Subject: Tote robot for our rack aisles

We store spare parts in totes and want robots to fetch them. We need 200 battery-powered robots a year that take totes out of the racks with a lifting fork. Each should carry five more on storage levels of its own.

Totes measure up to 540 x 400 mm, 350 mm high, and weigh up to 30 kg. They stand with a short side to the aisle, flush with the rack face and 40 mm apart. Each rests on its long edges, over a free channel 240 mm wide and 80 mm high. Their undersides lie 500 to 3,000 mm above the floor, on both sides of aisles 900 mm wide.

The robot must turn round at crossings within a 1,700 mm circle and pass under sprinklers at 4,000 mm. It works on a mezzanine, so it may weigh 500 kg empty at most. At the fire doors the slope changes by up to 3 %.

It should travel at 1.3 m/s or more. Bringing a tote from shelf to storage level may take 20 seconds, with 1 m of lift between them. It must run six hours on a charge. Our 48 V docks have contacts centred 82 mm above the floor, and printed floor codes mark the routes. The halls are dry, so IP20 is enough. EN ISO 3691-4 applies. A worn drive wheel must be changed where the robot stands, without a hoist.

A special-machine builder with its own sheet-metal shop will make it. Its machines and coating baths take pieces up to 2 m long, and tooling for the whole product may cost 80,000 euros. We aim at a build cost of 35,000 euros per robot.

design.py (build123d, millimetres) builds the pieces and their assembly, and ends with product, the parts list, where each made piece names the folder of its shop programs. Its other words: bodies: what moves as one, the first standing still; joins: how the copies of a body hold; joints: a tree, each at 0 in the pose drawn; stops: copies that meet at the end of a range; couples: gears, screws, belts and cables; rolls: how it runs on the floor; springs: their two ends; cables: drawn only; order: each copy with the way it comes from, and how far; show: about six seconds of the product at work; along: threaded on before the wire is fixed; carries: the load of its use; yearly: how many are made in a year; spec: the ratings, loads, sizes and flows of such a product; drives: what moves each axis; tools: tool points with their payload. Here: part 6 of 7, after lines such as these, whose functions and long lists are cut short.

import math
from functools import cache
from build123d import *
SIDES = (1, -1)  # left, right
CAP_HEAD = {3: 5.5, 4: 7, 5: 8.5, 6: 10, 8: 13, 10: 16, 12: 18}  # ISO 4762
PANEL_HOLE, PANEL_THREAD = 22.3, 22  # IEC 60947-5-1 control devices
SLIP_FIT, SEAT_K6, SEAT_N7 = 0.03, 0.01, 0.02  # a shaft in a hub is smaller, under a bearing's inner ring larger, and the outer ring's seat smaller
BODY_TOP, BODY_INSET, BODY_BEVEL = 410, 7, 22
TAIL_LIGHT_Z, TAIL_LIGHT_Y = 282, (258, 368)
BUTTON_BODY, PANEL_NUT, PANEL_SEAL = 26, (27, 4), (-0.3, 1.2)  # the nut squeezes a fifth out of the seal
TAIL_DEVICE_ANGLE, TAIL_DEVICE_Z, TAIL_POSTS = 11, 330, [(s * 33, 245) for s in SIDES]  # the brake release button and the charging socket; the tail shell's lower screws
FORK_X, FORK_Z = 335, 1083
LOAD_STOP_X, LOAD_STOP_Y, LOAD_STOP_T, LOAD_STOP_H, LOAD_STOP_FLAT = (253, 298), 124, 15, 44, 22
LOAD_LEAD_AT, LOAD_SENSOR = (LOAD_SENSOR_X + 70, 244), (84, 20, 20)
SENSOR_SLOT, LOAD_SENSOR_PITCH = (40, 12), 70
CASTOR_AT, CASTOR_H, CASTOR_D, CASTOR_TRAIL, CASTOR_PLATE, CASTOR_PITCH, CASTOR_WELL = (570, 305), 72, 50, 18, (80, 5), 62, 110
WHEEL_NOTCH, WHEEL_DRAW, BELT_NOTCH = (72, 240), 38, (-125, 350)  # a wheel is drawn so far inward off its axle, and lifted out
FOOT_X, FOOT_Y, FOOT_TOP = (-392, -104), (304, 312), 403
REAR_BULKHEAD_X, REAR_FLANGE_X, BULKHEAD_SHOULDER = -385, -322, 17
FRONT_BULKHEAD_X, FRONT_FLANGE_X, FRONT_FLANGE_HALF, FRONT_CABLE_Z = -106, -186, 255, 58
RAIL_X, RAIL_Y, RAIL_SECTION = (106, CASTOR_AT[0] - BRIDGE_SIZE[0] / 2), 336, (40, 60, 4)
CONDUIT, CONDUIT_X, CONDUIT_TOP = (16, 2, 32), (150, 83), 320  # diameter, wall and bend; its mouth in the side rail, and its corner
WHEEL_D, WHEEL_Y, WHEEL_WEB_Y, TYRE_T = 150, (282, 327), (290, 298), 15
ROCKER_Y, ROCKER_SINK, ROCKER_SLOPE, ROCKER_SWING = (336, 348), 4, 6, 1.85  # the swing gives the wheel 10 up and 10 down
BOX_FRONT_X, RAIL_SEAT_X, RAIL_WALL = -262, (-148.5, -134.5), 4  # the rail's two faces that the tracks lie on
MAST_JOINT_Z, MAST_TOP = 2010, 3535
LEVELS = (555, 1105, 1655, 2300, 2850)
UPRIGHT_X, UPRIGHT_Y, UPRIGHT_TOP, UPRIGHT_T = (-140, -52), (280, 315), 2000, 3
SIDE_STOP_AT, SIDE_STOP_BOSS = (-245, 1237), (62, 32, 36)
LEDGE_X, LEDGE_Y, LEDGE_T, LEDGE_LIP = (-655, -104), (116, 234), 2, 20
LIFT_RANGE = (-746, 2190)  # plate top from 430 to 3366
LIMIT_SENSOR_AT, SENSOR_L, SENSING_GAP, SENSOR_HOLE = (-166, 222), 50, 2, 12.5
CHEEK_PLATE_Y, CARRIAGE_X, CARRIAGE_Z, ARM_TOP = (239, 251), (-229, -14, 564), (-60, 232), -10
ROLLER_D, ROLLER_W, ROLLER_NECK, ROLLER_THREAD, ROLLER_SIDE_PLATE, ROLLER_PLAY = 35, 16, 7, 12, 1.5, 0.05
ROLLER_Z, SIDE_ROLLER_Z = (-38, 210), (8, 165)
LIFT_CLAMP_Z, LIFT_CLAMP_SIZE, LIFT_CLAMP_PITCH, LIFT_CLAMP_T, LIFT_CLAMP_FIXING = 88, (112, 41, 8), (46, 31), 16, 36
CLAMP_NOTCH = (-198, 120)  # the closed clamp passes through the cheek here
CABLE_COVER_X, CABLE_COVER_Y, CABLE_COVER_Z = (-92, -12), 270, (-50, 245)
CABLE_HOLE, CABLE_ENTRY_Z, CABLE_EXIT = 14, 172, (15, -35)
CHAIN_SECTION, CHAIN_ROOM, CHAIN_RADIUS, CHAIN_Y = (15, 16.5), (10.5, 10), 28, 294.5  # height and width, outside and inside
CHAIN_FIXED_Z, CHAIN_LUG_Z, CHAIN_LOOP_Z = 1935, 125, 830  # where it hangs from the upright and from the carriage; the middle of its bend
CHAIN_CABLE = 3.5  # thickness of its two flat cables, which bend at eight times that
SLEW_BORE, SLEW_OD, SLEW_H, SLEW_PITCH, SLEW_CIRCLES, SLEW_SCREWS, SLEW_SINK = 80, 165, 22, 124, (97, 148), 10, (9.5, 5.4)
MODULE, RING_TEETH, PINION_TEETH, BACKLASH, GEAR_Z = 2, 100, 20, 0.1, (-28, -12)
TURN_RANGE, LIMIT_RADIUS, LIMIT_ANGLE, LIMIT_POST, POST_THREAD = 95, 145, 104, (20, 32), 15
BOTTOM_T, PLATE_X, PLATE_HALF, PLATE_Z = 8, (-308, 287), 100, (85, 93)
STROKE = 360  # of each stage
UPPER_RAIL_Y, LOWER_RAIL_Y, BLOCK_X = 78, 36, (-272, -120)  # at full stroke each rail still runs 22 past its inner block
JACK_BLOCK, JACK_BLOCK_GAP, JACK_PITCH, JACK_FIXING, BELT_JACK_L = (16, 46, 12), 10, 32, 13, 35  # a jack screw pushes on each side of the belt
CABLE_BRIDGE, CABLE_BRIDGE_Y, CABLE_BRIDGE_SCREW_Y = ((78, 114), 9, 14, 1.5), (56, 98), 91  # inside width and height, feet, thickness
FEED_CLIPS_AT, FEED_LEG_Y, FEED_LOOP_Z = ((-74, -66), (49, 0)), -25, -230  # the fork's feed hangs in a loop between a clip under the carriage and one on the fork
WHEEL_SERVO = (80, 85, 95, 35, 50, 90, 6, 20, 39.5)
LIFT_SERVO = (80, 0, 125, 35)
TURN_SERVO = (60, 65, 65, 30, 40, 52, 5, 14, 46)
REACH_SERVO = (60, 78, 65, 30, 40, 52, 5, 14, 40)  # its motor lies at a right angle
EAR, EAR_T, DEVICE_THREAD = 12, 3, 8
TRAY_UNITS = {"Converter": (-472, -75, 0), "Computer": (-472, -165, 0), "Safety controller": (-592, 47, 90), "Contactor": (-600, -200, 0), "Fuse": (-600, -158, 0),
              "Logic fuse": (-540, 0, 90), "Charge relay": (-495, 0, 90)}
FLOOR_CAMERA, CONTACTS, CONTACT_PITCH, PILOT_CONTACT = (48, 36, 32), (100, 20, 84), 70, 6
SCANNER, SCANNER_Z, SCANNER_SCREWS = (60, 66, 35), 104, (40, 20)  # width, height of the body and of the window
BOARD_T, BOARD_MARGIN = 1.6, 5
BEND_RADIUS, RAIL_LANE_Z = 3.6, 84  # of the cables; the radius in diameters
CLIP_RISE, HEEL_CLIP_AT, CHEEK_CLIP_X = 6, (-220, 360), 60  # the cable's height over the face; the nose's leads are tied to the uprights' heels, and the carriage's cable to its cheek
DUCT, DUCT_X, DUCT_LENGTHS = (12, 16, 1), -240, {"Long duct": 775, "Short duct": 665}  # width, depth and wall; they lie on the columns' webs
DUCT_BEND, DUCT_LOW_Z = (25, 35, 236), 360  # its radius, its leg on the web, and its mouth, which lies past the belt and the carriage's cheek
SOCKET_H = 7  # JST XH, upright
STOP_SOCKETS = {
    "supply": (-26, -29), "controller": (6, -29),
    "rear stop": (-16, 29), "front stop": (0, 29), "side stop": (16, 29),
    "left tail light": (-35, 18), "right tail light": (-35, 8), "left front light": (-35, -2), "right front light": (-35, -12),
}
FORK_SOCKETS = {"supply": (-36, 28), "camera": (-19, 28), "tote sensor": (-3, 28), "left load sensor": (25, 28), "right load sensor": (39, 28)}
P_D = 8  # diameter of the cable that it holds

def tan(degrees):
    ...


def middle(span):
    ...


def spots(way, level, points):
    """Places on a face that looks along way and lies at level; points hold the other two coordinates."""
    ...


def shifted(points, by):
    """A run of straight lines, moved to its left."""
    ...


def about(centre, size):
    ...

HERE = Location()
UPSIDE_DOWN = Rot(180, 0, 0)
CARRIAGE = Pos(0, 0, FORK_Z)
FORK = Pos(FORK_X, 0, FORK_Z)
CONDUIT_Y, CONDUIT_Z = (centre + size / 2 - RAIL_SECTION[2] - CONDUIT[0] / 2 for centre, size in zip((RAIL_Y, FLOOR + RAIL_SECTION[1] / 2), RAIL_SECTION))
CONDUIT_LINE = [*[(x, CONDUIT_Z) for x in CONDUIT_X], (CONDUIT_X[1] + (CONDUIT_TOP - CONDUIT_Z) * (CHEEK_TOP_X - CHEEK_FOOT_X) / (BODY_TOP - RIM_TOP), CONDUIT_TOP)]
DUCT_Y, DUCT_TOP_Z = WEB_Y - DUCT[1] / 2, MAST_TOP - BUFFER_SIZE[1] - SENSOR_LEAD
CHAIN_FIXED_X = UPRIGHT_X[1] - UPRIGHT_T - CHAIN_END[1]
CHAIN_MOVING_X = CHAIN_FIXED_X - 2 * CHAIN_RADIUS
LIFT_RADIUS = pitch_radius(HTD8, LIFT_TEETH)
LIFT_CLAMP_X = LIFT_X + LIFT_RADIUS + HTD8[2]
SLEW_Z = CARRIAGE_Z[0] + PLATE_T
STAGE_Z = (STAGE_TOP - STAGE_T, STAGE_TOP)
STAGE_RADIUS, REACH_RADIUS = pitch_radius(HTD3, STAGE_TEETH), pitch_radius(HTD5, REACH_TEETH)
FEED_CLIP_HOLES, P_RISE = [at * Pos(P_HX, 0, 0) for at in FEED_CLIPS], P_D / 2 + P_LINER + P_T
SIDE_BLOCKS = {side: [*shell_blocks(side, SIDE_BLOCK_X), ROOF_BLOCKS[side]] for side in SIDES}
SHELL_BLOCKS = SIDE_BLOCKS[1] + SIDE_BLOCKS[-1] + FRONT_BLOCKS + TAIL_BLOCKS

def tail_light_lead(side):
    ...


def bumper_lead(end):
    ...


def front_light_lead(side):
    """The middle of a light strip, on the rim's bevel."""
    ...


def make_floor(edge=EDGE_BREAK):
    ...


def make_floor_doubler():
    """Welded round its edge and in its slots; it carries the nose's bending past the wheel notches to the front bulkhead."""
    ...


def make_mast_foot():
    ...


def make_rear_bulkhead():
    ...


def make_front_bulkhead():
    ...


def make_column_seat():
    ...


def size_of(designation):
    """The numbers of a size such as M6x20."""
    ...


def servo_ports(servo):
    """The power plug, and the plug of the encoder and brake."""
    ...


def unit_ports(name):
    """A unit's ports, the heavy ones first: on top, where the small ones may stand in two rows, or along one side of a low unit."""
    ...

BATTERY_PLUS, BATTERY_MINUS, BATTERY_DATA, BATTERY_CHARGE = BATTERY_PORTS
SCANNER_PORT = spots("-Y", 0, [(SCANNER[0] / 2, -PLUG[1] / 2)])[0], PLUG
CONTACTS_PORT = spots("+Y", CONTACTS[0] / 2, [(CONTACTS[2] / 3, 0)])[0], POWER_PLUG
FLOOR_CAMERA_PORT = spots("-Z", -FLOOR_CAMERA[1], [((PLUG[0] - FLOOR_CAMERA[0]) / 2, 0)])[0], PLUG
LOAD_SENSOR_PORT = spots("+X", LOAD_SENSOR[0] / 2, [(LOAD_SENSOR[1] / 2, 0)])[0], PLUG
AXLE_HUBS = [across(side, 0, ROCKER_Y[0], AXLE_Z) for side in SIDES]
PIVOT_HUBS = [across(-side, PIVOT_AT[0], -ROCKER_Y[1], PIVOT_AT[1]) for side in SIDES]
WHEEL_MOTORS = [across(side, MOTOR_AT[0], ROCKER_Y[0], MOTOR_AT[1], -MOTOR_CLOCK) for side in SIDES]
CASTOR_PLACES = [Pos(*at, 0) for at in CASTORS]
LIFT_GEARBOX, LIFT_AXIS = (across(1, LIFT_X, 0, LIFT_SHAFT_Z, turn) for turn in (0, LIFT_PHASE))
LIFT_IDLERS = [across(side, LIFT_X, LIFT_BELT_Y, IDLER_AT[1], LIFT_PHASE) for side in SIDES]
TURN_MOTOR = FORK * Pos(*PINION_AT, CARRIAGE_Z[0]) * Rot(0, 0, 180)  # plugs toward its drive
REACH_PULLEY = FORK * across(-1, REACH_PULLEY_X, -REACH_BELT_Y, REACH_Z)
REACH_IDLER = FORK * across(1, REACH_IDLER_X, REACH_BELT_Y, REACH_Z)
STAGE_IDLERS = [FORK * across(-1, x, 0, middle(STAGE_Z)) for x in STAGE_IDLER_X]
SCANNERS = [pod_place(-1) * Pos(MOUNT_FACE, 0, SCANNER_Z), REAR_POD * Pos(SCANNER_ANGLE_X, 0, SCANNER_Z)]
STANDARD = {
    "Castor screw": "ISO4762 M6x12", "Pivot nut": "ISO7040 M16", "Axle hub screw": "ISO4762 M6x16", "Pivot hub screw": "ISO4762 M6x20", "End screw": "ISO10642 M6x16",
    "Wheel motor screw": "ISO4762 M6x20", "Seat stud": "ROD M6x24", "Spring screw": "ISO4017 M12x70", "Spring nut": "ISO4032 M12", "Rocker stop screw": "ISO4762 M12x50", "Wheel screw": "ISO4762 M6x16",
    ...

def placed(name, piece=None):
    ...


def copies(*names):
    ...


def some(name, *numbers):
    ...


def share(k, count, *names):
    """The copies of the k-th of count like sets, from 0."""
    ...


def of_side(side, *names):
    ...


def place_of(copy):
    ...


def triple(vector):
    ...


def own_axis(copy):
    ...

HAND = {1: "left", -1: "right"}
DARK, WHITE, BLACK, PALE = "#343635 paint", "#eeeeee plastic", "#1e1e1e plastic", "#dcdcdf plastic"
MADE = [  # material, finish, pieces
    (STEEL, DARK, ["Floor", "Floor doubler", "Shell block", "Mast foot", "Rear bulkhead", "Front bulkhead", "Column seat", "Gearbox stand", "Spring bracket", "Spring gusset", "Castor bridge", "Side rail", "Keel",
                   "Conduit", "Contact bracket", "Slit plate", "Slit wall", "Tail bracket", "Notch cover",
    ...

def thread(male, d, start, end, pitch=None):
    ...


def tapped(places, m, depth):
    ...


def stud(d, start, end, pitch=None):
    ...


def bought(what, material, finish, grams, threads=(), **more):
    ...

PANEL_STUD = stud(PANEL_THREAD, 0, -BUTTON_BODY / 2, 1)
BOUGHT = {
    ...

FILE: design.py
    "Front light": bought("LED light strip 24 V 2 W, blue, self-adhesive, 185 long", "PC", "#1f78d1 plastic", 16),
    "Tail light": bought("LED light strip 24 V 1.5 W, blue, self-adhesive, 125 long", "PC", "#1f78d1 plastic", 11),
    "Battery": bought("lithium iron phosphate battery 48 V 35 Ah, with management, CAN, protection and thermistors", "steel", "#30508c paint", 20000),
    "Servo drive": bought("servo drive 48 V, 30 A rated, 90 A peak, with brake output and release input, two-channel safe torque off, encoder loop-through and CAN", "aluminium", "black paint", 650),
    "Small drive": bought("servo drive 48 V, 8 A rated, 20 A peak, with brake output, two-channel safe torque off, loop-through for a safety sensor and CAN", "aluminium", "black paint", 250),
    "Converter": bought("DC converter 48 V to 24 V, 240 W, with an enable input", "aluminium", "aluminium", 520),
    "Computer": bought("fanless vehicle computer 24 V 30 W, with Wi-Fi, inertial sensor, CAN and outputs", "aluminium", "grey paint", 950),
    "Safety controller": bought("two-channel safety controller 24 V 6 W, PL e, with three safe encoder inputs, safe speed and ramp monitoring and four pairs of tested outputs", "PC", "yellow plastic", 520),
    "Contactor": bought("DC contactor 48 V 150 A with precharge and mirror contact, coil 24 V 6 W", "PA6", BLACK, 430),
    "Fuse": bought("fuse 80 A 58 V in a covered holder", "PA6", BLACK, 90),
    "Logic fuse": bought("fuse 10 A 58 V in a covered holder", "PA6", BLACK, 70),
    "Distributor": bought("fused distribution block 58 V 150 A with a minus bar, fuses 32, 25, 25 and 15 A", "PA6", BLACK, 380),
    "Charge relay": bought("charge relay 58 V 50 A with a fuse 40 A, an auxiliary contact and a 15 A fused tap on its battery side, coil 24 V 2 W", "PA6", BLACK, 180),
    "Isolator": bought("battery isolator switch 48 V 125 A", "PA6", "red plastic", 260),
    "Brake resistor": bought("brake resistor 5 ohm 300 W in an aluminium case", "aluminium", "aluminium", 480),
    "Fork camera": bought("code-reading camera with lamp, 24 V 3 W", "aluminium", "black paint", 70),
    "Fork sensor": bought("diffuse photoelectric sensor 24 V", "PBT", BLACK, 15),
    "Home switch": bought("inductive safety sensor 24 V, PL d, with two outputs", "PBT", "yellow plastic", 20),
    "Release unit": bought("brake release unit 24 V 3 A, with a buffer battery of 1.2 Ah, its charger and protection, and two outputs", "aluminium", "grey paint", 1400),
    "Load sensor": bought("laser distance sensor 24 V 1 W", "PBT", BLACK, 50, tapped(spots("-Y", 0, [(x, 0) for x in about(0, LOAD_SENSOR_PITCH)]), 3, DEVICE_THREAD)),
    "Proximity sensor": bought("inductive safety sensor M12 x 1, 24 V, PL d, with two outputs", "brass", "nickel", 30, stud(12, 0, -SENSOR_L, 1)),
    "Scanner": bought("safety laser scanner 24 V 4 W, 270 degrees", "PC", BLACK, 350, tapped(spots("-X", 0, [(y, SCANNER_SCREWS[1]) for y in about(0, SCANNER_SCREWS[0])]), 4, DEVICE_THREAD)),
    "Charging contacts": bought("charging contact block 48 V 35 A, two poles and a pilot contact", "PA6", BLACK, 330, tapped(spots("-X", 0, [(y, 0) for y in about(0, CONTACT_PITCH)]), 4, DEVICE_THREAD)),
    "Floor camera": bought("floor-code camera with red ring lamp, 24 V 4 W", "aluminium", "black paint", 160, tapped(spots("+Z", 0, [(x, 0) for x in about(0, FLOOR_CAMERA[2])]), 3, DEVICE_THREAD)),
    "Stop button": bought("emergency stop button 22 mm, short body, twist release, 2 NC", "PA6", "#e0242b plastic", 35, PANEL_STUD),
    "Stop disc": bought("yellow legend disc 60 mm for a 22 mm stop button", "PVC", "#f2b816 plastic", 3),
    "Key switch": bought("key selector switch 22 mm, short body, 1 NO", "zinc", "chrome", 60, PANEL_STUD),
    "Start button": bought("push button 22 mm, short body, 1 NO", "stainless steel 304", "bright steel", 40, PANEL_STUD),
    "Release button": bought("push button 22 mm, short body, 2 NO", "stainless steel 304", "bright steel", 40, PANEL_STUD),
    "Charging socket": bought("two-pole panel socket 22 mm, keyed and touch-proof, 58 V 15 A", "PA6", BLACK, 25, PANEL_STUD),
    "Speaker": bought("panel voice sounder 22 mm, 24 V 3 W", "ABS", BLACK, 35, PANEL_STUD),
    "Panel seal": bought("rubber sealing washer 22 x 29 x 1.5 for a panel device", "rubber", "black rubber", 0.5),
    "Panel nut": bought("panel nut M22 x 1", "brass", "nickel", 6, [thread(False, PANEL_THREAD, (0, 0, 0), (0, 0, PANEL_NUT[1]), 1)]),
}

PIECES = {
    **{name: {"folder": name.lower().replace(" ", "_"), "material": material, "finish": finish} for material, finish, names in MADE for name in names},
    **{name: {"bought": designation, "finish": "blackened steel"} for name, designation in STANDARD.items()},
    **{name: {"bought": STANDARD[name], "finish": "#eeeeee paint"} for name in ("Shell screw", "Tail post screw")},
    **BOUGHT,
}

# Bodies and joints

BODIES, JOINTS = {"frame": ["Floor-1"]}, []
FEED_CLIP_PARTS = ("Feed clip band", "Feed clip liner", "Feed clip screw")


def link(name, on, parts, at, axis=None, kind="hinge", **more):
    """A body and the joint that carries it; at is a place whose z is the axis, unless one is given."""
    BODIES[name] = parts
    JOINTS.append({"name": name, "type": kind, "on": on, "moves": name, "at": triple(at.position), "axis": list(axis or triple(at.z_axis.direction)), **more})


for side, hand in HAND.items():
    k = SIDES.index(side)
    rocker = [f"{hand.title()} rocker-1", *of_side(
        side, "Hub", "Axle hub screw", "Pivot hub screw", "Bearing outer ring", "Wheel belt", "Wheel gearbox", "Wheel motor", "Wheel brake and encoder", "Wheel motor screw", "Seat stud", "Spring seat")]
    link(f"{hand} rocker", "frame", rocker, PIVOT_HUBS[k], (0, 1, 0), range=[-ROCKER_SWING, ROCKER_SWING])
    wheel = of_side(side, "Axle", "Axle key", "Drive wheel", "Wheel screw", "Wheel pulley") + share(2 * k, 4, "Bearing inner ring", "Bearing spacer") + share(3 * k, 6, "End washer", "End screw")
    link(f"{hand} wheel", f"{hand} rocker", wheel, AXLE_HUBS[k], (0, 1, 0))
    link(f"{hand} wheel motor", f"{hand} rocker", of_side(side, "Wheel output", "Motor pulley") + share(3 * k + 1, 6, "End washer", "End screw"), WHEEL_MOTORS[k], (0, 1, 0))
for k, at in enumerate(CASTOR_PLACES, 1):
    link(f"castor {k}", "frame", some("Castor fork", k), at * Pos(0, 0, CASTOR_H - CASTOR_PLATE[1]))
    link(f"castor wheel {k}", f"castor {k}", some("Castor wheels", k), place_of(f"Castor wheels-{k}"))
link("lift", "frame", copies(
    "Left carriage cheek", "Right carriage cheek", "Cross tube", "Bearing plate", "Cable cover", "Cable lug", "Carriage cover", "Carriage cover screw", "Roller block", "Roller shim", "Roller block screw",
    "Roller stud", "Eccentric stud", "Clamp block", "Clamp block screw", "Lift clamp", "Lift clamp screw", "Slewing outer ring", "Slewing screw", "Turn gearbox", "Turn motor", "Turn brake and encoder",
    "Turn motor screw") + some("Limit post", 1, 2) + some("Post screw", 1, 2) + share(2, 3, "Proximity sensor", "Sensor nut") + ["Small drive-1"] + some("Unit screw", 5, 6)
     + copies("Cable clip")[-1:] + copies("Moving chain end") + share(1, 2, "Chain screw") + share(0, 2, *FEED_CLIP_PARTS),
     CARRIAGE * Pos(middle(RAIL_SEAT_X), 0, middle(ROLLER_Z)), kind="slide", range=list(LIFT_RANGE))
link("lift shaft", "frame", copies("Lift shaft", "Lift output", "Lift key", "Gearbox key", "Lift pulley", "Lift set screw", "Shaft unit inner ring"), LIFT_AXIS)
for k, at in enumerate(LIFT_IDLERS, 1):
    link(f"lift idler {k}", "frame", some("Lift idler", k), at, (0, 1, 0))
for k, roller in enumerate(copies("Roller", "Eccentric roller"), 1):
    link(f"roller {k}", "lift", [roller], place_of(roller) * Pos(0, 0, ROLLER_NECK + ROLLER_W / 2))
link("turn", "lift", copies(
    "Slewing inner ring", "Ring gear", "Gear screw", "Bottom plate", "Saddle", "Saddle bearer", "Bearer screw", "Saddle screw", "Lower block screw", "Anchor screw", "Motor angle", "Small angle", "Angle screw",
    "Reach gearbox", "Reach motor", "Reach brake and encoder", "Reach motor screw", "Reach idler sleeve", "Reach idler screw", "Reach belt", "Stage buffer", "Deck post", "Fork deck", "Deck screw",
    "Load stop", "Load stop screw", "Rest pad", "Left side panel", "Right side panel", "Panel screw", "Left guide", "Right guide", "Clinch nut", "Guide screw", "Rub strip", "Load sensor",
    "Load sensor screw", "Fork board", "Fork camera", "Fork sensor", "Home switch", "Stage packer", "Idler block", "Idler block washer", "Idler block screw", "Jack block", "Jack block screw",
    "Belt jack screw", "Belt jack nut", "Cable bridge", "Cable bridge screw") + share(0, 2, "Slide block") + share(1, 2, "Board post", "Board screw", "Stage clamp", "Small drive", *FEED_CLIP_PARTS)
     + ["Limit post-3", "Post screw-3"] + copies("Unit screw")[6:], FORK * Pos(0, 0, SLEW_Z + SLEW_H / 2), range=[-TURN_RANGE, TURN_RANGE])

link("pinion", "lift", copies("Pinion", "Pinion set screw", "Turn output"), TURN_MOTOR)
link("reach", "turn", copies(
    "Middle stage", "Lower rail screw", "Upper block screw", "Idler fork", "Idler fork screw", "Belt shim", "Stage idler sleeve", "Stage idler screw", "Stage belt", "Reach clamp", "Reach packer",
    "Reach clamp screw", "Stop lug", "Lug screw", "Plate stop", "Plate stop screw", "Plate buffer") + share(0, 2, "Slide rail") + share(1, 2, "Slide block"),
     FORK * Pos(middle(BLOCK_X), 0, STAGE_Z[0]), (-1, 0, 0), "slide", range=[0, STROKE])
link("plate", "reach", copies("Lifting plate", "Grip strip", "Upper rail screw", "Plate clamp screw", "Plate dog") + share(1, 2, "Slide rail") + share(0, 2, "Stage clamp"),
     FORK * Pos(middle(BLOCK_X), 0, PLATE_Z[0]), (-1, 0, 0), "slide", range=[0, STROKE])
link("reach pulley", "turn", copies("Reach pulley", "Reach set screw", "Reach output"), REACH_PULLEY)
link("reach idler", "turn", copies("Reach idler"), REACH_IDLER, (0, -1, 0))
for k, at in enumerate(STAGE_IDLERS, 1):
    link(f"stage idler {k}", "reach", some("Stage idler", k), at)

COUPLES = [
    *[{"follows": f"{hand} wheel motor", "drive": f"{hand} wheel", "between": of_side(side, "Motor pulley", "Wheel pulley"), "belt": of_side(side, "Wheel belt")[0]} for side, hand in HAND.items()],
    *[{"follows": "lift shaft", "drive": "lift", "ratio": -math.degrees(1 / LIFT_RADIUS), "between": [f"Lift clamp-{k}", f"Lift pulley-{k}"], "belt": f"Lift belt-{k}"} for k in (1, 2)],
    *[{"follows": f"lift idler {k}", "drive": "lift shaft", "between": [f"Lift idler-{k}", f"Lift pulley-{k}"], "belt": f"Lift belt-{k}"} for k in (1, 2)],
    {"follows": "pinion", "drive": "turn", "ratio": -RING_TEETH / PINION_TEETH, "between": ["Pinion-1", "Ring gear-1"]},
    {"follows": "reach pulley", "drive": "reach", "ratio": math.degrees(1 / REACH_RADIUS), "between": ["Reach clamp-1", "Reach pulley-1"], "belt": "Reach belt-1"},
    {"follows": "reach idler", "drive": "reach pulley", "between": ["Reach idler-1", "Reach pulley-1"], "belt": "Reach belt-1"},
    {"follows": "stage idler 1", "drive": "reach", "ratio": math.degrees(1 / STAGE_RADIUS), "between": ["Stage clamp-2", "Stage idler-1"], "belt": "Stage belt-1"},
    {"follows": "stage idler 2", "drive": "stage idler 1", "between": ["Stage idler-2", "Stage idler-1"], "belt": "Stage belt-1"},
    {"follows": "plate", "drive": "stage idler 1", "ratio": math.radians(STAGE_RADIUS), "between": ["Stage idler-1", "Stage clamp-1"], "belt": "Stage belt-1"},
]


def joined(how, one, others):
    return [[other, one, how] for other in others]


def in_pairs(how, first, second):
    return [[a, b, how] for a, b in zip(first, second)]


def column_behind(copy):
    _, y, z = place_of(copy).position
    return f"{'Left' if y > 0 else 'Right'} {'lower' if z < MAST_JOINT_Z else 'upper'} column-1"


DUCTS = copies("Duct bend", *DUCT_LENGTHS)
ROOF_BLOCK_COPIES = some("Shell block", *[k * len(SIDE_BLOCKS[1]) for k in (1, 2)])
JOINS = [
    # MAG fillet welds
    *joined("weld", "Floor-1", copies("Mast foot", "Rear bulkhead", "Front bulkhead", "Gearbox stand", "Castor bridge", "Side rail", "Floor doubler")),
    *joined("weld", "Front bulkhead-1", copies("Mast foot", "Gearbox stand", "Keel", "Floor doubler")),
    *joined("weld", "Floor doubler-1", copies("Keel")), *in_pairs("weld", copies("Side rail"), copies("Castor bridge")), *in_pairs("weld", copies("Conduit"), copies("Side rail")),
    *joined("weld", "Slit wall-1", copies("Slit plate")), *in_pairs("weld", copies("Contact bracket", "Tail bracket"), copies("Slit plate")),
    *in_pairs("weld", ROOF_BLOCK_COPIES, copies("Mast foot")), *joined("weld", "Floor-1", [part for part in copies("Shell block") if part not in ROOF_BLOCK_COPIES]),
    *joined("weld", "Rear bulkhead-1", copies("Mast foot")),
    *[join for side in SIDES for join in joined("weld", of_side(side, "Mast foot")[0], of_side(side, "Column seat", "Spring bracket", "Spring gusset"))],
    *in_pairs("weld", copies("Spring gusset"), copies("Spring bracket")),
    *in_pairs("weld", copies("Ledge arm"), copies("Left ledge", "Right ledge")),
    *in_pairs("weld", copies("Ledge block"), copies("Ledge arm")),
    *[join for cheek in copies("Left carriage cheek", "Right carriage cheek") for join in joined("weld", cheek, copies("Cross tube", "Bearing plate"))],
    *joined("weld", "Bearing plate-1", some("Cross tube", 2, 3)),
    *joined("weld", "Right carriage cheek-1", copies("Cable cover", "Cable lug")),
    # press fits
    *[join for k, hub in enumerate(copies("Hub")) for join in joined("press", hub, share(k, 4, "Bearing outer ring"))],
    *[join for k, shaft in enumerate(("Axle-1", "Pivot pin-1", "Axle-2", "Pivot pin-2")) for join in joined("press", shaft, share(k, 4, "Bearing inner ring"))],
    *in_pairs("press", copies("Lift idler pin"), copies("Idler yoke")),
    *in_pairs("press", copies("Rail dowel"), copies("Left lower column", "Right lower column")),
    *in_pairs("press", copies("Lift idler sleeve"), copies("Lift idler pin")),
    *in_pairs("press", copies("Brace nut"), copies("Left upright", "Right upright")),
    *joined("press", "Left guide-1", of_side(1, "Clinch nut")), *joined("press", "Right guide-1", of_side(-1, "Clinch nut")),
    # acrylic adhesive, and the tape of the strips
    *joined("glue", "Front shell-1", ["Bumper-1", *copies("Front light")]),
    *in_pairs("glue", ["Bumper-1"] * 2, copies("Left shell", "Right shell")),
    *in_pairs("glue", ["Bumper-2"] * 3, copies("Tail skirt", "Left shell", "Right shell")),  # along the flanks both are on reclosable tape, so that each shell comes off alone
    *in_pairs("glue", copies("Tail light"), copies("Left shell", "Right shell")),
    *in_pairs("glue", copies("Rub strip"), copies("Left guide", "Right guide")),
    *joined("glue", "Fork deck-1", copies("Rest pad")), *joined("glue", "Lifting plate-1", copies("Grip strip")),
    *joined("glue", "Hatch frame-1", ["Right shell-1", *copies("Hatch magnet")]),
    *in_pairs("glue", copies("Cable clip"), copies("Left upright", "Right upright", "Right carriage cheek")),
    *[[duct, column_behind(duct), "glue"] for duct in DUCTS],
    ["Deck liner-1", "Floor doubler-1", "glue"],
    # held by its barb, and by magnets
    ["Bulkhead grommet-1", "Front bulkhead-1", "snap"],
    *joined("magnet", "Hatch-1", copies("Hatch magnet")),
]

# Order of assembly

UP, DOWN, AHEAD, BEHIND = (0, 0, 1), (0, 0, -1), (1, 0, 0), (-1, 0, 0)


def put(parts, way=UP, travel=100):
    return [{"put": list(parts), "from": list(way), "travel": travel}]


def each(parts, way=UP, travel=100):
    return [step for part in parts for step in put([part], way, travel)]


def first(part):
    return [{"put": [part]}]


def drive_in(parts, travel=None):
    """Screws, nuts and the like: each comes along its own axis."""
    ways = {}
    for part in parts:
        ways.setdefault((part.rsplit("-", 1)[0], *own_axis(part)), []).append(part)
    return [step for (name, *way), alike in ways.items() for step in put(alike, way, travel or 4 + (size_of(STANDARD[name])[-1] if name in STANDARD else 10))]


def steered(parts, path):
    return [{"put": list(parts), "path": path}]


def built(name, steps, way=UP, travel=100, path=None):
    """Built on a bench, and then put in as one."""
    return [{"group": name, "steps": steps}, *(steered([f"@{name}"], path) if path else put([f"@{name}"], way, travel))]


def wound(part, how="wound"):
    return [{"put": [part], "in_place": how}]


def backward(way):
    return [-v for v in way]


def wheel_drive_steps(side):
    k, out, inside = SIDES.index(side), (0, side, 0), (0, -side, 0)
    hubs, washers, screws = (of_side(side, name) for name in ("Hub", "End washer", "End screw"))
    rings = [share(4 * k + n, 8, "Bearing inner ring", "Bearing outer ring") for n in range(4)]
    spacers, keys, thrust = (of_side(side, name) for name in ("Bearing spacer", "Axle key", "Thrust washer"))
    pulleys, key_way = of_side(side, "Wheel pulley", "Motor pulley"), triple(place_of(keys[0]).z_axis.direction)
    steps = first(f"{HAND[side].title()} rocker-1")
    for n, way in enumerate((inside, out)):
        steps += put([hubs[n]], way, 30) + put(rings[2 * n], way, 30) + put([spacers[n]], backward(way), 40) + put(rings[2 * n + 1], backward(way), 30)
    steps += drive_in(of_side(side, "Axle hub screw", "Pivot hub screw")) + put(of_side(side, "Axle"), inside, 80) + put(keys, key_way, 10)
    steps += put(of_side(side, "Wheel gearbox", "Wheel motor", "Wheel brake and encoder", "Wheel output"), inside, 50)
    steps += built(f"{HAND[side]} pulleys", first(pulleys[0]) + put(pulleys[1:], out, 40) + wound(of_side(side, "Wheel belt")[0]), out, 40) + drive_in(washers[:2] + screws[:2])
    steps += drive_in(of_side(side, "Wheel motor screw"))  # with the gearmotor drawn back and the belt taut
    steps += each([thrust[0], *of_side(side, "Rocker stop")], inside, 20) + drive_in(of_side(side, "Seat stud")) + each(of_side(side, "Spring seat", "Rocker spring", "Spring cap"), UP, 20)
    return (put(of_side(side, "Pivot pin"), out, 40) + steered(of_side(side, "Pivot nut"), [[0, -70 * side, 0], [20, 0, 0]]) + built(f"{HAND[side]} wheel drive", steps, out, 320)
            + drive_in(washers[2:] + screws[2:] + thrust[1:] + of_side(side, "Stop washer", "Rocker stop screw"))
            + steered(of_side(side, "Drive wheel"), [[0, -WHEEL_DRAW * side, 0], [0, 0, WHEEL_D]])  # as when it is changed
            + steered(of_side(side, "Wheel screw"), [[0, -25 * side, 0], [0, 0, BODY_TOP]])
            + built(f"{HAND[side]} jack", first(of_side(side, "Spring screw")[0]) + put(of_side(side, "Spring nut"), DOWN, 65), UP, 55))


def ledge_steps(side):
    steps = []
    for level, (ledge, arm, piece) in enumerate(zip(copies(f"{HAND[side].title()} ledge"), of_side(side, "Ledge arm"), of_side(side, "Ledge block")), 1):
        steps += built(f"{HAND[side]} ledge {level}", first(ledge) + put([arm], DOWN, 40) + put([piece], (0, side, 0), 40), (0, -side, 0), 60)
    return steps + drive_in(of_side(side, "Ledge screw"), 60)


def shell_steps(shell, fittings, way, travel):
    return built(shell[:-2].lower(), first(shell) + fittings, way, travel)


def sensor_steps(k):
    sensor, near, far = share(k, 3, "Proximity sensor", "Sensor nut")
    return built(f"sensor {k + 1}", first(sensor) + put([near], own_axis(sensor), 35), own_axis(sensor), 40) + steered([far], [[36 * v for v in own_axis(far)], [-60, 0, 0]])


def panel_steps(device, nut, before=()):
    return drive_in([*before, device], 30) + put([f"Panel nut-{nut}"], backward(own_axis(device)), 25)


def track_steps(side, part):
    return put(of_side(side, f"{part} track angle"), BEHIND, 10) + put(of_side(side, f"{part} track strip"), AHEAD, 10) + drive_in(of_side(side, f"{part} track screw"))


def feed_clip_steps(k):
    band, liner, screw = share(k, 2, *FEED_CLIP_PARTS)
    return put([band, liner], own_axis(band), 20) + drive_in([screw])


def lower_column_steps(side):
    """The joint's two plates stand half out of the column; their screws are left slack until the upper column is on."""
    foot, outer, inner, _ = of_side(side, "Column core")
    holding = of_side(side, "Holding screw")
    steps = first(f"{HAND[side].title()} lower column-1") + put([foot], DOWN, 170) + drive_in(holding[:1]) + put([outer], UP, 90) + drive_in(holding[1:])
    steps += put([inner], UP, 90) + drive_in(of_side(side, "Core screw")[0:4:2]) + drive_in(of_side(side, "Rail dowel")) + track_steps(side, "Lower")
    return built(f"{HAND[side]} lower column", steps, UP, 300)


def upper_column_steps(side):
    screws = of_side(side, "Core screw")
    steps = first(f"{HAND[side].title()} upper column-1") + put(of_side(side, "Column core")[3:], UP, 170) + drive_in(screws[4:]) + track_steps(side, "Upper")
    return built(f"{HAND[side]} upper column", steps) + drive_in(screws[1:4:2])


def duct_steps(duct):
    """It passes between the lift belt's runs; a bend comes in from the front."""
    side = 1 if place_of(duct).position.Y > 0 else -1
    return steered([duct], [[0, -160 * side, 0], [200, 0, 0]]) if duct.startswith("Duct bend") else put([duct], (0, -side, 0), 70)


def belt_steps(side):
    """The belt's ends are drawn through the cheek's notch and clamped in the open; the clamp goes back through it and is screwed on from inside."""
    clamp = first(of_side(side, "Clamp block")[0]) + put(of_side(side, "Lift clamp"), BEHIND, 20) + drive_in(of_side(side, "Lift clamp screw"))
    back = LIFT_CLAMP_X + LIFT_CLAMP_T + CAP_HEAD[3] - CLAMP_NOTCH[0]
    return (wound(of_side(side, "Lift belt")[0], "threaded") + built(f"{HAND[side]} belt clamp", clamp, path=[[-back, 0, 0], [0, -100 * side, 0]])
            + drive_in(of_side(side, "Clamp block screw")))


CARRIAGE_STEPS = (
    first("Bearing plate-1") + put(["Cross tube-2"], BEHIND) + put(["Cross tube-3"], AHEAD) + put(["Left carriage cheek-1"], (0, 1, 0)) + put(["Cross tube-1"], (0, -1, 0))
    + each(copies("Right carriage cheek", "Cable cover", "Cable lug"), (0, -1, 0))
    + [step for side in SIDES for name in ("Roller shim", "Roller block") for step in put(of_side(side, name), (0, side, 0), 20)] + drive_in(copies("Roller block screw"))
    + [step for names in (("Roller stud", "Roller"), ("Eccentric stud", "Eccentric roller")) for parts in zip(*map(copies, names)) for step in put(parts, own_axis(parts[0]), 12)]
    + put(copies("Slewing outer ring", "Slewing inner ring")) + drive_in(copies("Slewing screw"))
    + put(copies("Turn gearbox", "Turn motor", "Turn brake and encoder", "Turn output"), DOWN) + drive_in(copies("Turn motor screw"))
    + put(["Pinion-1"]) + drive_in(["Pinion set screw-1"], 20) + put(["Ring gear-1"]) + put(some("Limit post", 1, 2)) + drive_in(some("Post screw", 1, 2))
    + sensor_steps(2) + put(["Small drive-1"], DOWN) + drive_in(some("Unit screw", 5, 6)) + feed_clip_steps(0)
    + drive_in(copies("Cable clip")[-1:], 20) + put(["Carriage cover-1"]) + drive_in(copies("Carriage cover screw"))
)

STAGE_STEPS = (
    first("Middle stage-1") + put(copies("Stop lug"), DOWN) + drive_in(copies("Lug screw"))
    + [step for k in range(4) for step in put(share(k, 4, "Slide rail", "Slide block"), DOWN if k < 2 else UP, 30)] + drive_in(copies("Lower rail screw", "Upper block screw"))
    + put(copies("Belt shim"), UP, 20)
    + [step for k, way in enumerate((BEHIND, AHEAD)) for step in built(f"stage idler {k + 1}", first(f"Idler fork-{k + 1}") + put(share(k, 2, "Stage idler", "Stage idler sleeve"), way, 30)
                                                                       + drive_in(share(k, 2, "Stage idler screw")), way, 60)]
    + drive_in(copies("Idler fork screw")) + put(["Stage clamp-1"]) + put(["Stage clamp-2"], DOWN) + wound("Stage belt-1", "threaded")
    + each(["Stage packer-1", "Saddle-1"], DOWN) + drive_in(copies("Lower block screw", "Anchor screw"))
)

FORK_STEPS = (
    built("bottom plate", first("Bottom plate-1") + put(["Limit post-3"], DOWN) + drive_in(["Post screw-3"])) + drive_in(copies("Gear screw"))
    + put(copies("Motor angle", "Small angle")) + drive_in(copies("Angle screw") + copies("Stage buffer"))
    + put(copies("Reach gearbox", "Reach motor", "Reach brake and encoder", "Reach output"), (0, 1, 0), 50) + drive_in(copies("Reach motor screw"))
    + drive_in(copies("Reach pulley"), 30) + drive_in(copies("Reach set screw"))
    + put(copies("Idler block", "Jack block")) + drive_in(copies("Idler block washer", "Idler block screw", "Jack block screw"), 25)
    + [step for k in range(2) for step in built(f"belt jack {k + 1}", first(f"Belt jack screw-{k + 1}") + put([f"Belt jack nut-{k + 1}"], AHEAD, BELT_JACK_L), BEHIND, BELT_JACK_L)]
    + put(copies("Reach idler", "Reach idler sleeve"), UP, 40) + drive_in(copies("Reach idler screw"))
    + put(copies("Saddle bearer")) + drive_in(copies("Bearer screw"))
    + put(["Small drive-2", *copies("Fork camera", "Fork sensor", "Home switch")]) + drive_in(copies("Unit screw")[6:])
    + feed_clip_steps(1) + put(copies("Cable bridge")) + drive_in(copies("Cable bridge screw"))
    + put(share(1, 2, "Board post")) + put(["Fork board-1"]) + drive_in(share(1, 2, "Board screw"))
    + put(copies("Reach clamp")) + wound("Reach belt-1") + put(copies("Reach packer")) + built("stages", STAGE_STEPS) + drive_in(copies("Saddle screw", "Reach clamp screw"))
    + [step for k in range(4) for step in built(f"plate stop {k + 1}", first(f"Plate stop-{k + 1}") + drive_in([f"Plate buffer-{k + 1}"]))] + drive_in(copies("Plate stop screw"))
    + each(["Plate dog-1", "Lifting plate-1"]) + drive_in(copies("Upper rail screw", "Plate clamp screw")) + put(copies("Grip strip"))
)


def guide_steps(side):
    name, out = HAND[side].title(), (0, side, 0)
    steps = (first(f"{name} guide-1") + drive_in(of_side(side, "Clinch nut")) + put(of_side(side, "Load sensor"), out, 30) + drive_in(of_side(side, "Load sensor screw"))
             + put(of_side(side, "Rub strip"), backward(out), 10) + put([f"{name} side panel-1"], out, 60) + drive_in(of_side(side, "Guide screw")))
    return built(f"{HAND[side]} guide", steps, out, 80) + drive_in(of_side(side, "Panel screw"))


ORDER = [
    *first("Floor-1"),
    *put(copies("Mast foot")), *put(copies("Column seat", "Gearbox stand"), UP, 300), *put(["Rear bulkhead-1"], UP, 400), *put(["Front bulkhead-1"], UP, 400),
    *put(copies("Floor doubler", "Castor bridge")), *put(copies("Keel", "Side rail")), *put(copies("Conduit"), BEHIND, 50),
    *put(copies("Shell block")), *put(copies("Spring bracket")), *put(copies("Spring gusset")),
    *put(copies("Bulkhead grommet"), AHEAD, 15), *put(copies("Infill"), UP, 20), *drive_in(copies("Infill screw")),
    *[step for k in range(4) for step in put(share(k, 4, "Castor plate", "Castor fork", "Castor wheels"), DOWN)], *drive_in(copies("Castor screw")),
    *wheel_drive_steps(1), *wheel_drive_steps(-1),
    *put(["Brake resistor-1"], UP, 400), *drive_in(some("Unit screw", 1, 2)), *put(["Isolator-1"], BEHIND), *drive_in(some("Unit screw", 3, 4)),
    *put(["Distributor-1"], BEHIND), *drive_in(copies("Distributor screw")), *put(["Release unit-1"], (0, 1, 0), 150), *drive_in(copies("Release unit screw")),
    *put(some("Lift buffer", 1, 2)), *steered(some("Buffer nut", 1, 2), [[0, 0, -25], [-100, 0, 0], [0, 0, 220]]), *put(["Sensor angle-1"]), *drive_in(some("Sensor angle screw", 1, 2)), *sensor_steps(0),
    *put(copies("Lift gearbox", "Lift motor", "Lift brake and encoder", "Lift output"), BEHIND, 260), *drive_in(copies("Gearbox screw")),
    *lower_column_steps(1), *lower_column_steps(-1), *drive_in(copies("Foot screw")), *put(copies("Nut plate"), UP, 250),
    *[step for side in SIDES for step in put(of_side(side, "Lift pulley"), (0, -side, 0), 60)],
    *built("lift shaft", first("Lift shaft-1") + put(copies("Lift key", "Gearbox key"), own_axis("Gearbox key-1"), 10), (0, 1, 0), 720),
    *[step for side in SIDES for step in put(of_side(side, "Shaft unit housing", "Shaft unit outer ring", "Shaft unit inner ring"), (0, side, 0), 50)],
    *drive_in(copies("Unit washer", "Unit bolt"), 45), *drive_in(copies("Lift set screw")), *put(copies("Nip guard"), UP, 90), *drive_in(copies("Guard screw")),
    *built("side stop", first("Stop boss-1") + panel_steps("Stop button-3", 3, ["Stop disc-3"]), (0, -1, 0), 30), *drive_in(copies("Boss screw")),
    *upper_column_steps(1), *upper_column_steps(-1),
    *put(copies("Cross tie"), BEHIND), *drive_in(copies("Tie screw"), 60),
    *built("carriage", CARRIAGE_STEPS, UP, 2800),
    *built("head", first("Head plate-1") + put([*some("Lift buffer", 3, 4), "Sensor angle-2"], DOWN) + drive_in(some("Buffer nut", 3, 4) + some("Sensor angle screw", 3, 4), 25) + sensor_steps(1) + [
        step for k in range(2) for step in built(f"lift idler {k + 1}", first(f"Idler yoke-{k + 1}") + put(share(k, 2, "Lift idler", "Lift idler sleeve"), DOWN, 70)
                                                 + drive_in(share(k, 2, "Lift idler pin")), DOWN)]
           + each(copies("Lock nut"), (0, 1, 0), 30) + drive_in(copies("Tension screw")), UP, 150),
    *drive_in(copies("Head plate screw")),
    *belt_steps(1), *belt_steps(-1), *[step for duct in DUCTS for step in duct_steps(duct)],
    *FORK_STEPS,
    *put(copies("Deck post")),
    *built("deck", first("Fork deck-1") + put(copies("Load stop", "Rest pad")) + drive_in(copies("Load stop screw")), UP, 120), *drive_in(copies("Deck screw")),
    *guide_steps(1), *guide_steps(-1),
    *put(["Scanner angle-1"]), *drive_in(copies("Scanner angle screw")),
    *built("tray", first("Tray-1") + put(copies("Servo drive", *TRAY_UNITS)) + drive_in(copies("Tray screw")) + put(share(0, 2, "Board post")) + put(["Stop board-1"])
           + drive_in(share(0, 2, "Board screw")), BEHIND, 300),
    *put(["Battery-1"], BEHIND, 300), *drive_in(copies("Battery screw")),
    *built("slit liner", first("Slit plate-1") + put(["Contact bracket-1"], DOWN) + each(["Slit wall-1", "Slit plate-2", "Tail bracket-1"]) + put(["Charging contacts-1"], BEHIND)
           + drive_in(share(0, 2, "Tail device screw") + copies("Tail post")), BEHIND, 350), *drive_in(copies("Floor screw")),
    *put(["Scanner-2"], triple(SCANNERS[1].x_axis.direction)), *drive_in(share(1, 2, "Tail device screw")),
    *put(["Scanner mount-1"]), *drive_in(copies("Mount screw")), *put(["Scanner-1"], triple(SCANNERS[0].x_axis.direction)), *drive_in(copies("Scanner screw")),
    *put(copies("Left cheek", "Right cheek"), UP, 150), *drive_in(copies("Shell screw")[len(SHELL_BLOCKS):]), *put(copies("Notch cover"), UP, BODY_TOP), *drive_in(copies("Notch cover screw")),
    *put(copies("Energy chain", "Chain end", "Moving chain end"), (0, -1, 0)), *drive_in(share(1, 2, "Chain screw")),
    *[step for side in SIDES for step in built(f"{HAND[side]} upright", first(f"{HAND[side].title()} upright-1") + drive_in(of_side(side, "Brace nut")), path=[[0, 0, 70], [30, 0, 0], [0, 100 * side, 0]])
      + put([f"{HAND[side].title()} cap-1"], UP, 40)], *drive_in(share(0, 2, "Chain screw")),
    *drive_in(copies("Upright screw", "Cap screw", "Brace screw", "Long spacer", "Short spacer")), *drive_in(copies("Cable clip")[:-1], 20),
    *put(["Head cover-1"], UP, 220), *drive_in(copies("Low head screw", "High head screw")),
    *built("step", first("Camera hood-1") + put(["Floor camera-1"], DOWN) + drive_in(copies("Camera screw")) + put(["Step-1"], DOWN) + drive_in(copies("Hood screw"))),
    *put(["Housing-1"], UP, 60), *drive_in(copies("Step screw")), *put(["Deck liner-1"]),
    *steered(["Left shell-1"], [[-1.5, 0, 0], [0, 180, 0]]),
    *shell_steps("Right shell-1", put(["Hatch frame-1"], (0, 1, 0), 20) + put(copies("Hatch magnet"), (0, -1, 0), 10) + panel_steps("Stop button-1", 1, ["Stop disc-1"])
                 + panel_steps("Key switch-1", 4, ["Control panel-1"]) + panel_steps("Start button-1", 5) + panel_steps("Speaker-1", 6), (0, -1, 0), 180),
    *put(["Tail skirt-1"], BEHIND, 120), *shell_steps("Tail shell-1", panel_steps("Release button-1", 7, ["Panel seal-1"]) + panel_steps("Charging socket-1", 8, ["Panel seal-2"]), BEHIND, 120),
    *drive_in(copies("Tail post screw")), *shell_steps("Front shell-1", panel_steps("Stop button-2", 2, ["Stop disc-2"]), UP, 220),
    *drive_in(copies("Shell screw")[:len(SHELL_BLOCKS)]), *put(["Lid-1"], UP, 40), *drive_in(copies("Lid screw", "Tail lid screw")),
    *put(["Bumper-1"], AHEAD, 760), *put(["Bumper-2"], BEHIND, 760), *put(copies("Front light")), *put(copies("Tail light"), BEHIND), *put(["Hatch-1"], (0, -1, 0), 20),
    *ledge_steps(1), *ledge_steps(-1),
]

# Cables


def to(x=None, y=None, z=None, radius=None):
    """A corner of a cable's run; what isn't given stays as it was, and the radius is the usual one."""
    return (x, y, z, radius)


def socket(copy, port):
    at, size = port
    return copy, place_of(copy) * at * Pos(0, 0, size[2])


def unit_socket(copy, k):
    return socket(copy, unit_ports(copy.rsplit("-", 1)[0])[k])


def board_socket(name):
    board, sockets = ("Fork board-1", FORK_SOCKETS) if name.startswith("fork ") else ("Stop board-1", STOP_SOCKETS)
    return board, place_of(board) * Pos(*sockets[name.removeprefix("fork ")], BOARD_T + SOCKET_H)


def rear_of(copy, depth=BUTTON_BODY):
    return copy, place_of(copy) * Pos(0, 0, -depth) * UPSIDE_DOWN


def half_run(end, corners, origin):
    """The points from a plug onward; a plain number is a stretch straight out of the plug."""
    copy, mouth = end
    body, points = next((name for name, parts in BODIES.items() if copy in parts), "frame"), [mouth.position]
    for corner in corners:
        if isinstance(corner, tuple):
            points.append(Vector(*[was if now is None else now + shift for was, now, shift in zip(points[-1], corner, origin.position)]))
        else:
            points.append(points[-1] + mouth.z_axis.direction * corner)
    return [(body, point) for point in points]


def cable(d, start, out, back, end, origin=HERE):
    """Runs from start through the corners in out, and meets the corners in back, which are counted from end."""
    run = half_run(start, out, origin) + half_run(end, back, origin)[::-1]
    legs = [b - a for (_, a), (_, b) in zip(run, run[1:])]
    radii = [isinstance(corner, tuple) and corner[3] or BEND_RADIUS * d for corner in [*out, *back[::-1]]]
    wanted = [0, *[radius * tan(a.get_angle(b) / 2) for radius, a, b in zip(radii, legs, legs[1:])], 0]
    room = [min(1, leg.length / max(a + b, SLIP_FIT)) for leg, a, b in zip(legs, wanted, wanted[1:])]
    through = [(*run[0], legs[0])]
    for k, (body, corner) in enumerate(run[1:-1], 1):
        reach = wanted[k] * min(room[k - 1:k + 1])
        through += [(body, corner + leg.normalized() * way * reach, leg) for way, leg in ((-1, legs[k - 1]), (1, legs[k]))]
    through.append((*run[-1], legs[-1]))
    apart = [through[0], *[now for was, now in zip(through, through[1:]) if (now[1] - was[1]).length > d / 2]]
    return {"d": d, "finish": "black rubber", "through": [[body, triple(point), triple(way.normalized())] for body, point, way in [*apart[:-1], through[-1]]]}


def arch(d, start, end, z):
    return cable(d, start, [to(z=z)], [to(z=z)], end)


def to_tray(d, start, out, z, end):
    """Comes in over the tray at the height z, and drops into a plug."""
    return cable(d, start, out, [to(z=z)], end)


def from_the_nose(side, lane):
    """Back through a side rail, up its conduit past the drive wheel, and through the tie on the upright's heel; a lane lies so far outward and under the middle of each."""
    out, under = lane
    mouth, corner, top = shifted(CONDUIT_LINE, under)
    y, z = side * (CONDUIT_Y + out), HEEL_CLIP_AT[1] - under
    crest = top[0] + (top[0] - corner[0]) * (z - top[1]) / (top[1] - corner[1])
    return [to(RAIL_X[1] + 15, side * (RAIL_Y + 2 * out), RAIL_LANE_Z), to(mouth[0] + 40, y, mouth[1]), to(x=corner[0], radius=CONDUIT[2] + under), to(crest, z=z),
            to(HEEL_CLIP_AT[0] + 50, side * (UPRIGHT_Y[1] + CLIP_RISE + out)), to(x=FOOT_X[0] - 30)]


def down_the_duct(side, lane):
    """Through a column's duct and its lower bend, and a window of the rear bulkhead; a lane lies so far toward the web."""
    return [to(z=DUCT_LOW_Z - lane, radius=DUCT_BEND[0] + lane), to(y=side * 210), to(x=REAR_BULKHEAD_X - 25)]


def motor_cables(axis, copy, servo, d, drive, plugs, ways):
    """The power cable, of diameter d, and the cable of encoder and brake."""
    parts = (f"{axis} motor-{copy}", f"{axis} brake and encoder-{copy}")
    return [cable(size, socket(part, port), out, back, unit_socket(drive, k), HERE if "Servo" in drive else FORK)
            for size, part, port, k, (out, back) in zip((d, 5), parts, servo_ports(servo), plugs, ways)]


def to_the_carriage(start, k):
    """Up the right column's duct, through the cap and the energy chain, and down the carriage to the turn drive; k is 1 or -1 for the two that lie together."""
    by, lug = k * CHAIN_CABLE / 2, FORK_Z + CABLE_ENTRY_Z
    copy, mouth = unit_socket(TURN_DRIVE, 0)
    lane, loop = by - 2, CHAIN_RADIUS - by
    column = [to(-420, -205, DUCT_LOW_Z - lane), to(x=DUCT_X), to(y=-DUCT_Y - lane, radius=DUCT_BEND[0] + lane), to(z=MAST_JOINT_Z - 11 - by), to(-195, -309.5),
              to(-125, z=MAST_JOINT_Z + 10 - by), to(CHAIN_FIXED_X - by, -CHAIN_Y), to(z=CHAIN_LOOP_Z - loop, radius=loop), to(x=CHAIN_MOVING_X + by, radius=loop)]
    carriage = [40 + by, to(x=118 - by), to(100, CLIP_RISE - CHEEK_PLATE_Y[0], FORK_Z + CABLE_EXIT[1] + by), to(x=32), to(6, -259), to(x=middle(CABLE_COVER_X) + by), to(z=lug + by),
                to(x=CHAIN_MOVING_X + by), to(y=-CHAIN_Y), to(z=FORK_Z + CHAIN_LUG_Z)]
    return cable(CHAIN_CABLE, start[0], [*start[1:], *column], carriage, (copy, mouth * Pos(by, 0, 0)))


LIFT_DRIVE, LEFT_DRIVE, RIGHT_DRIVE = copies("Servo drive")
TURN_DRIVE, REACH_DRIVE = copies("Small drive")
BUS_IN, MOTOR_OUT, CONTROL_IN, TORQUE_OFF, CONTROL_OUT, RESISTOR, FEEDBACK, SPEED_OUT, RELEASE_IN = range(9)
COMPUTER, CONVERTER, DISTRIBUTOR, CHARGE_RELAY, RELEASE_UNIT = copies("Computer", "Converter", "Distributor", "Charge relay", "Release unit")
CONTROLLER = {name: unit_socket("Safety controller-1", k) for k, name in enumerate((
    "contactor", "supply", "front bumper", "computer", "rear bumper", "front scanner", "fork", "bus", "lift torque-off", "lift speed", "left torque-off", "left speed",
    "right torque-off", "right speed", "lower lift sensor", "upper lift sensor", "stop board", "brake release", "rear scanner"))}
THICK_LANE, LIGHT_LANE, BUMPER_LANE = (0, 2), (2, -2), (-2, -2)  # of the nose's leads
LOW_LANE_Z = BOTTOM_T + CABLE_BRIDGE[1] / 2  # under the fork's cable bridge
PLUS_IN, MINUS_IN, FORK_OUT, LOGIC_MINUS = range(3, 7)  # of the distributor, after the three drives' ways
CORE_16, FEED_4, FEED_2_5 = 9, 10, 8.5  # diameters: one core of 16 mm2, and two of 4 and of 2.5 mm2

POWER_CABLES = [
    arch(CORE_16, socket("Battery-1", BATTERY_PLUS), unit_socket("Fuse-1", 1), 300),
    cable(CORE_16, unit_socket("Fuse-1", 0), [to(z=304)], [65], unit_socket("Isolator-1", 1)),
    to_tray(CORE_16, unit_socket("Isolator-1", 0), [110], 352, unit_socket("Contactor-1", 0)),
    cable(CORE_16, unit_socket("Contactor-1", 1), [to(z=392), to(-640, -100), to(y=255)], [190], unit_socket(DISTRIBUTOR, PLUS_IN)),
    cable(CORE_16, socket("Battery-1", BATTERY_MINUS), [to(z=370), to(-590, 280)], [125], unit_socket(DISTRIBUTOR, MINUS_IN)),
    *[cable(d, unit_socket(DISTRIBUTOR, k), [out], [to(z=z)], unit_socket(drive, BUS_IN))
      for k, (d, drive, out, z) in enumerate(((FEED_4, LIFT_DRIVE, 90, 390), (FEED_2_5, LEFT_DRIVE, 110, 372), (FEED_2_5, RIGHT_DRIVE, 40, 372)))],
    to_tray(4, unit_socket("Isolator-1", 2), [50, to(y=-235), to(-545, -170, 342), to(y=-115)], 342, unit_socket("Logic fuse-1", 1)),
    arch(4, unit_socket("Logic fuse-1", 0), unit_socket(CONVERTER, 0), 320),
    to_tray(4, unit_socket(DISTRIBUTOR, LOGIC_MINUS), [45, to(y=222), to(z=345), to(y=30)], 345, unit_socket(CONVERTER, 4)),
    to_tray(12, socket("Charging contacts-1", CONTACTS_PORT), [80, to(-640, -243), to(x=-560), to(z=372)], 372, unit_socket(CHARGE_RELAY, 1)),
    to_tray(7, rear_of("Charging socket-1"), [50, to(-600, -50, 356)], 356, unit_socket(CHARGE_RELAY, 3)),
    arch(12, unit_socket(CHARGE_RELAY, 0), socket("Battery-1", BATTERY_CHARGE), 330),
    to_tray(6, unit_socket("Brake resistor-1", 0), [30, to(z=340), to(x=-405)], 340, unit_socket(LIFT_DRIVE, RESISTOR)),
    *motor_cables("Lift", 1, LIFT_SERVO, 12, LIFT_DRIVE, (MOTOR_OUT, FEEDBACK), [([to(z=z)], [to(z=z)]) for z in (364, 332)]),
    *[run for k, drive, lanes in ((1, LEFT_DRIVE, (358, 362)), (2, RIGHT_DRIVE, (360, 346))) for run in motor_cables(
        "Wheel", k, WHEEL_SERVO, 10, drive, (MOTOR_OUT, FEEDBACK), [([40, to(x=-320), to(z=z), to(x=-400)], [to(z=z)]) for z in lanes])],
]

SAFETY_CABLES = [
    arch(5, unit_socket(CONVERTER, 2), CONTROLLER["supply"], 322),
    arch(5, unit_socket(COMPUTER, 1), CONTROLLER["computer"], 332),
    arch(5, CONTROLLER["stop board"], board_socket("controller"), 320),
    arch(5, CONTROLLER["contactor"], unit_socket("Contactor-1", 2), 380),
    arch(6, unit_socket(RIGHT_DRIVE, CONTROL_OUT), CONTROLLER["bus"], 392),
    *[arch(5, CONTROLLER[f"{axis} {signal}"], unit_socket(drive, port), z + 6 * k) for signal, port, z in (("torque-off", TORQUE_OFF, 338), ("speed", SPEED_OUT, 376))
      for k, (axis, drive) in enumerate((("lift", LIFT_DRIVE), ("left", LEFT_DRIVE), ("right", RIGHT_DRIVE)))],
    to_tray(5, socket("Scanner-1", SCANNER_PORT), [32, *from_the_nose(-1, THICK_LANE)], 358, CONTROLLER["front scanner"]),
    to_tray(5, socket("Scanner-2", SCANNER_PORT), [28, to(-535, 320), to(z=330)], 330, CONTROLLER["rear scanner"]),
    to_tray(3, ("Bumper-1", bumper_lead(1) * UPSIDE_DOWN), [26, to(545, z=88), to(y=-RAIL_Y), *from_the_nose(-1, BUMPER_LANE)], 362, CONTROLLER["front bumper"]),
    to_tray(3, ("Bumper-2", bumper_lead(-1) * UPSIDE_DOWN), [25, to(z=150), to(-432, -335, 200), to(z=336)], 336, CONTROLLER["rear bumper"]),
    to_tray(4, rear_of("Proximity sensor-1", SENSOR_L), [20, to(-345, 200), to(z=325), to(x=-400), to(x=-545)], 316, CONTROLLER["lower lift sensor"]),
    to_tray(4, rear_of("Proximity sensor-2", SENSOR_L), [20, to(x=DUCT_X), to(y=DUCT_Y, radius=DUCT_BEND[0]), *down_the_duct(1, 0)], 366, CONTROLLER["upper lift sensor"]),
    to_tray(5, rear_of("Stop button-1"), [to(z=340), to(x=-648, y=-200), to(y=150)], 338, board_socket("rear stop")),
    to_tray(5, rear_of("Stop button-2"), [26, *from_the_nose(1, THICK_LANE)], 358, board_socket("front stop")),
    to_tray(5, rear_of("Stop button-3"), [to(y=-DUCT_Y - 2), to(DUCT_X + 2, -DUCT_Y - 4, SIDE_STOP_AT[1] - 32), to(x=DUCT_X, z=LEVELS[1]), *down_the_duct(-1, 4), to(-565, -10)], 348,
            board_socket("side stop")),
    # the wheels' brakes are lifted by hand
    arch(4, unit_socket(RELEASE_UNIT, 0), unit_socket(CONVERTER, 5), 398),
    *[arch(4, unit_socket(RELEASE_UNIT, k), unit_socket(drive, RELEASE_IN), z) for k, drive, z in ((2, LEFT_DRIVE, 396), (4, RIGHT_DRIVE, 386))],
    arch(4, unit_socket(RELEASE_UNIT, 1), CONTROLLER["brake release"], 348),
    to_tray(4, rear_of("Release button-1"), [25, to(-600, 300)], TAIL_DEVICE_Z, unit_socket(RELEASE_UNIT, 3)),
]

CONTROL_CABLES = [
    arch(5, unit_socket(CONVERTER, 1), unit_socket(COMPUTER, 0), 312),
    arch(5, unit_socket(CONVERTER, 3), board_socket("supply"), 335),
    arch(6, unit_socket(COMPUTER, 2), unit_socket(LIFT_DRIVE, CONTROL_IN), 376),
    arch(5, unit_socket(COMPUTER, 7), socket("Battery-1", BATTERY_DATA), 305),
    arch(4, unit_socket(COMPUTER, 3), unit_socket(CHARGE_RELAY, 2), 312),
    arch(6, unit_socket(LIFT_DRIVE, CONTROL_OUT), unit_socket(LEFT_DRIVE, CONTROL_IN), 340),
    arch(6, unit_socket(LEFT_DRIVE, CONTROL_OUT), unit_socket(RIGHT_DRIVE, CONTROL_IN), 372),
    to_tray(5, socket("Floor camera-1", FLOOR_CAMERA_PORT), [to(z=FRONT_CABLE_Z), to(x=-345), to(y=-105, z=150), to(z=300), to(x=-400)], 300, unit_socket(COMPUTER, 6)),
    arch(4, rear_of("Key switch-1"), unit_socket(CONVERTER, 6), 340),
    arch(4, rear_of("Start button-1"), unit_socket(COMPUTER, 4), 330),
    to_tray(4, rear_of("Speaker-1"), [18, to(x=-470, z=130), to(z=300), to(y=-330, z=325)], 325, unit_socket(COMPUTER, 5)),
    to_tray(3, ("Tail light-1", tail_light_lead(1) * UPSIDE_DOWN), [20, to(-660, 235)], TAIL_LIGHT_Z, board_socket("left tail light")),
    to_tray(3, ("Tail light-2", tail_light_lead(-1) * UPSIDE_DOWN), [20, to(-668, -150), to(y=192)], TAIL_LIGHT_Z, board_socket("right tail light")),
    *[to_tray(3, (f"Front light-{k}", front_light_lead(side) * UPSIDE_DOWN), [24, to(640, side * 320), to(600, side * 364), *from_the_nose(side, LIGHT_LANE)],
              362, board_socket(f"{HAND[side]} front light")) for k, side in enumerate(SIDES, 1)],
]

FEED_LOOP = math.hypot(FEED_CLIPS_AT[0][0], FEED_LEG_Y) / 2  # the radius of the feed's loop
FORK_CABLES = [
    to_the_carriage([unit_socket(DISTRIBUTOR, FORK_OUT), 30, to(y=215), to(z=390), to(-420, 150)], 1),
    to_the_carriage([CONTROLLER["fork"], to(z=386), to(-420, -120)], -1),
    *motor_cables("Turn", 1, TURN_SERVO, 6, TURN_DRIVE, (1, 2), [([to(y=y)], [to(y=y)]) for y in (-45, -60)]),
    cable(4, rear_of("Proximity sensor-3", SENSOR_L), [18, to(60, -60), to(-60, -75)], [25], unit_socket(TURN_DRIVE, 3), FORK),
    # the feed: through its clip under the carriage, down its loop, up the turning axis, through its clip on the fork and under the bridge
    cable(P_D, unit_socket(TURN_DRIVE, 4), [8, to(y=FEED_CLIPS_AT[0][1] - 14, z=CARRIAGE_Z[0] - P_RISE), to(y=FEED_LEG_Y), to(z=FEED_LOOP_Z, radius=FEED_LOOP), to(0, 0, radius=FEED_LOOP)],
          [8, to(y=CABLE_BRIDGE_Y[1] + 8, z=LOW_LANE_Z), to(y=CABLE_BRIDGE_Y[0] - 8), to(y=0, z=BOTTOM_T + P_RISE), to(x=0, radius=FEED_LOOP)], unit_socket(REACH_DRIVE, 2), FORK),
    *motor_cables("Reach", 1, REACH_SERVO, 6, REACH_DRIVE, (1, 0), [([to(y=y)], [to(y=y)]) for y in (93, 99)]),
    cable(3, unit_socket("Home switch-1", 0), [70, to(96, -60, LOW_LANE_Z)], [12, to(96, 108, LOW_LANE_Z)], unit_socket(REACH_DRIVE, 3), FORK),
    cable(5, unit_socket(REACH_DRIVE, 4), [10, to(103, 108, LOW_LANE_Z), to(y=-105), to(x=30)], [to(z=55), to(y=-112)], board_socket("fork supply"), FORK),
    cable(4, unit_socket("Fork camera-1", 0), [13, to(y=-38, z=16), to(x=75), to(y=-100), to(x=40)], [to(z=62), to(y=-118)], board_socket("fork camera"), FORK),
    cable(3, unit_socket("Fork sensor-1", 0), [130, to(-70, -40, 22), to(x=82), to(y=-95), to(x=55)], [to(z=50), to(y=-115)], board_socket("fork tote sensor"), FORK),
    cable(4, socket("Load sensor-1", LOAD_SENSOR_PORT), [to(x=LOAD_LEAD_AT[0]), to(z=58), to(142, 215), to(y=130, z=LOW_LANE_Z), to(110, 106), to(y=-115)], [to(z=55), to(100, -125)],
          board_socket("fork left load sensor"), FORK),
    cable(4, socket("Load sensor-2", LOAD_SENSOR_PORT), [to(x=LOAD_LEAD_AT[0]), to(z=58)], [to(z=58)], board_socket("fork right load sensor"), FORK),
]

PICK_UP, TOTE_L, TOTE_PLAY = 30, 540, 5
STORE = LEVELS[2] - FORK_Z - PLATE_Z[1]
STORE_STROKE = (FORK_X + LOAD_STOP_X[0] - TOTE_L - LEDGE_X[0] - LEDGE_T - TOTE_PLAY) / 2
SHOW = [
    {"move": {"roll": 600, "lift": 1500}, "seconds": 1.5},
    {"move": {"turn": -90}, "seconds": 0.7},
    {"move": {"reach": STROKE}, "seconds": 0.6},
    {"move": {"lift": 1500 + PICK_UP}, "seconds": 0.2},
    {"move": {"reach": 0}, "seconds": 0.6},
    {"move": {"turn": 0, "lift": STORE + PICK_UP}, "seconds": 1},
    {"move": {"reach": STORE_STROKE}, "seconds": 0.6},
    {"move": {"lift": STORE - PICK_UP}, "seconds": 0.3},
    {"move": {"reach": 0}, "seconds": 0.6},
]


if __name__ == "__main__":
    assembly = Compound(children=[
        *placed("Floor", make_floor()),  # Floor
        *placed("Floor doubler", make_floor_doubler()),  # Floor doubler
        *placed("Mast foot", make_mast_foot()),  # Mast foot
        *placed("Rear bulkhead", make_rear_bulkhead()),  # Rear bulkhead
        *placed("Front bulkhead", make_front_bulkhead()),  # Front bulkhead
        *placed("Column seat", make_column_seat()),  # Column seat
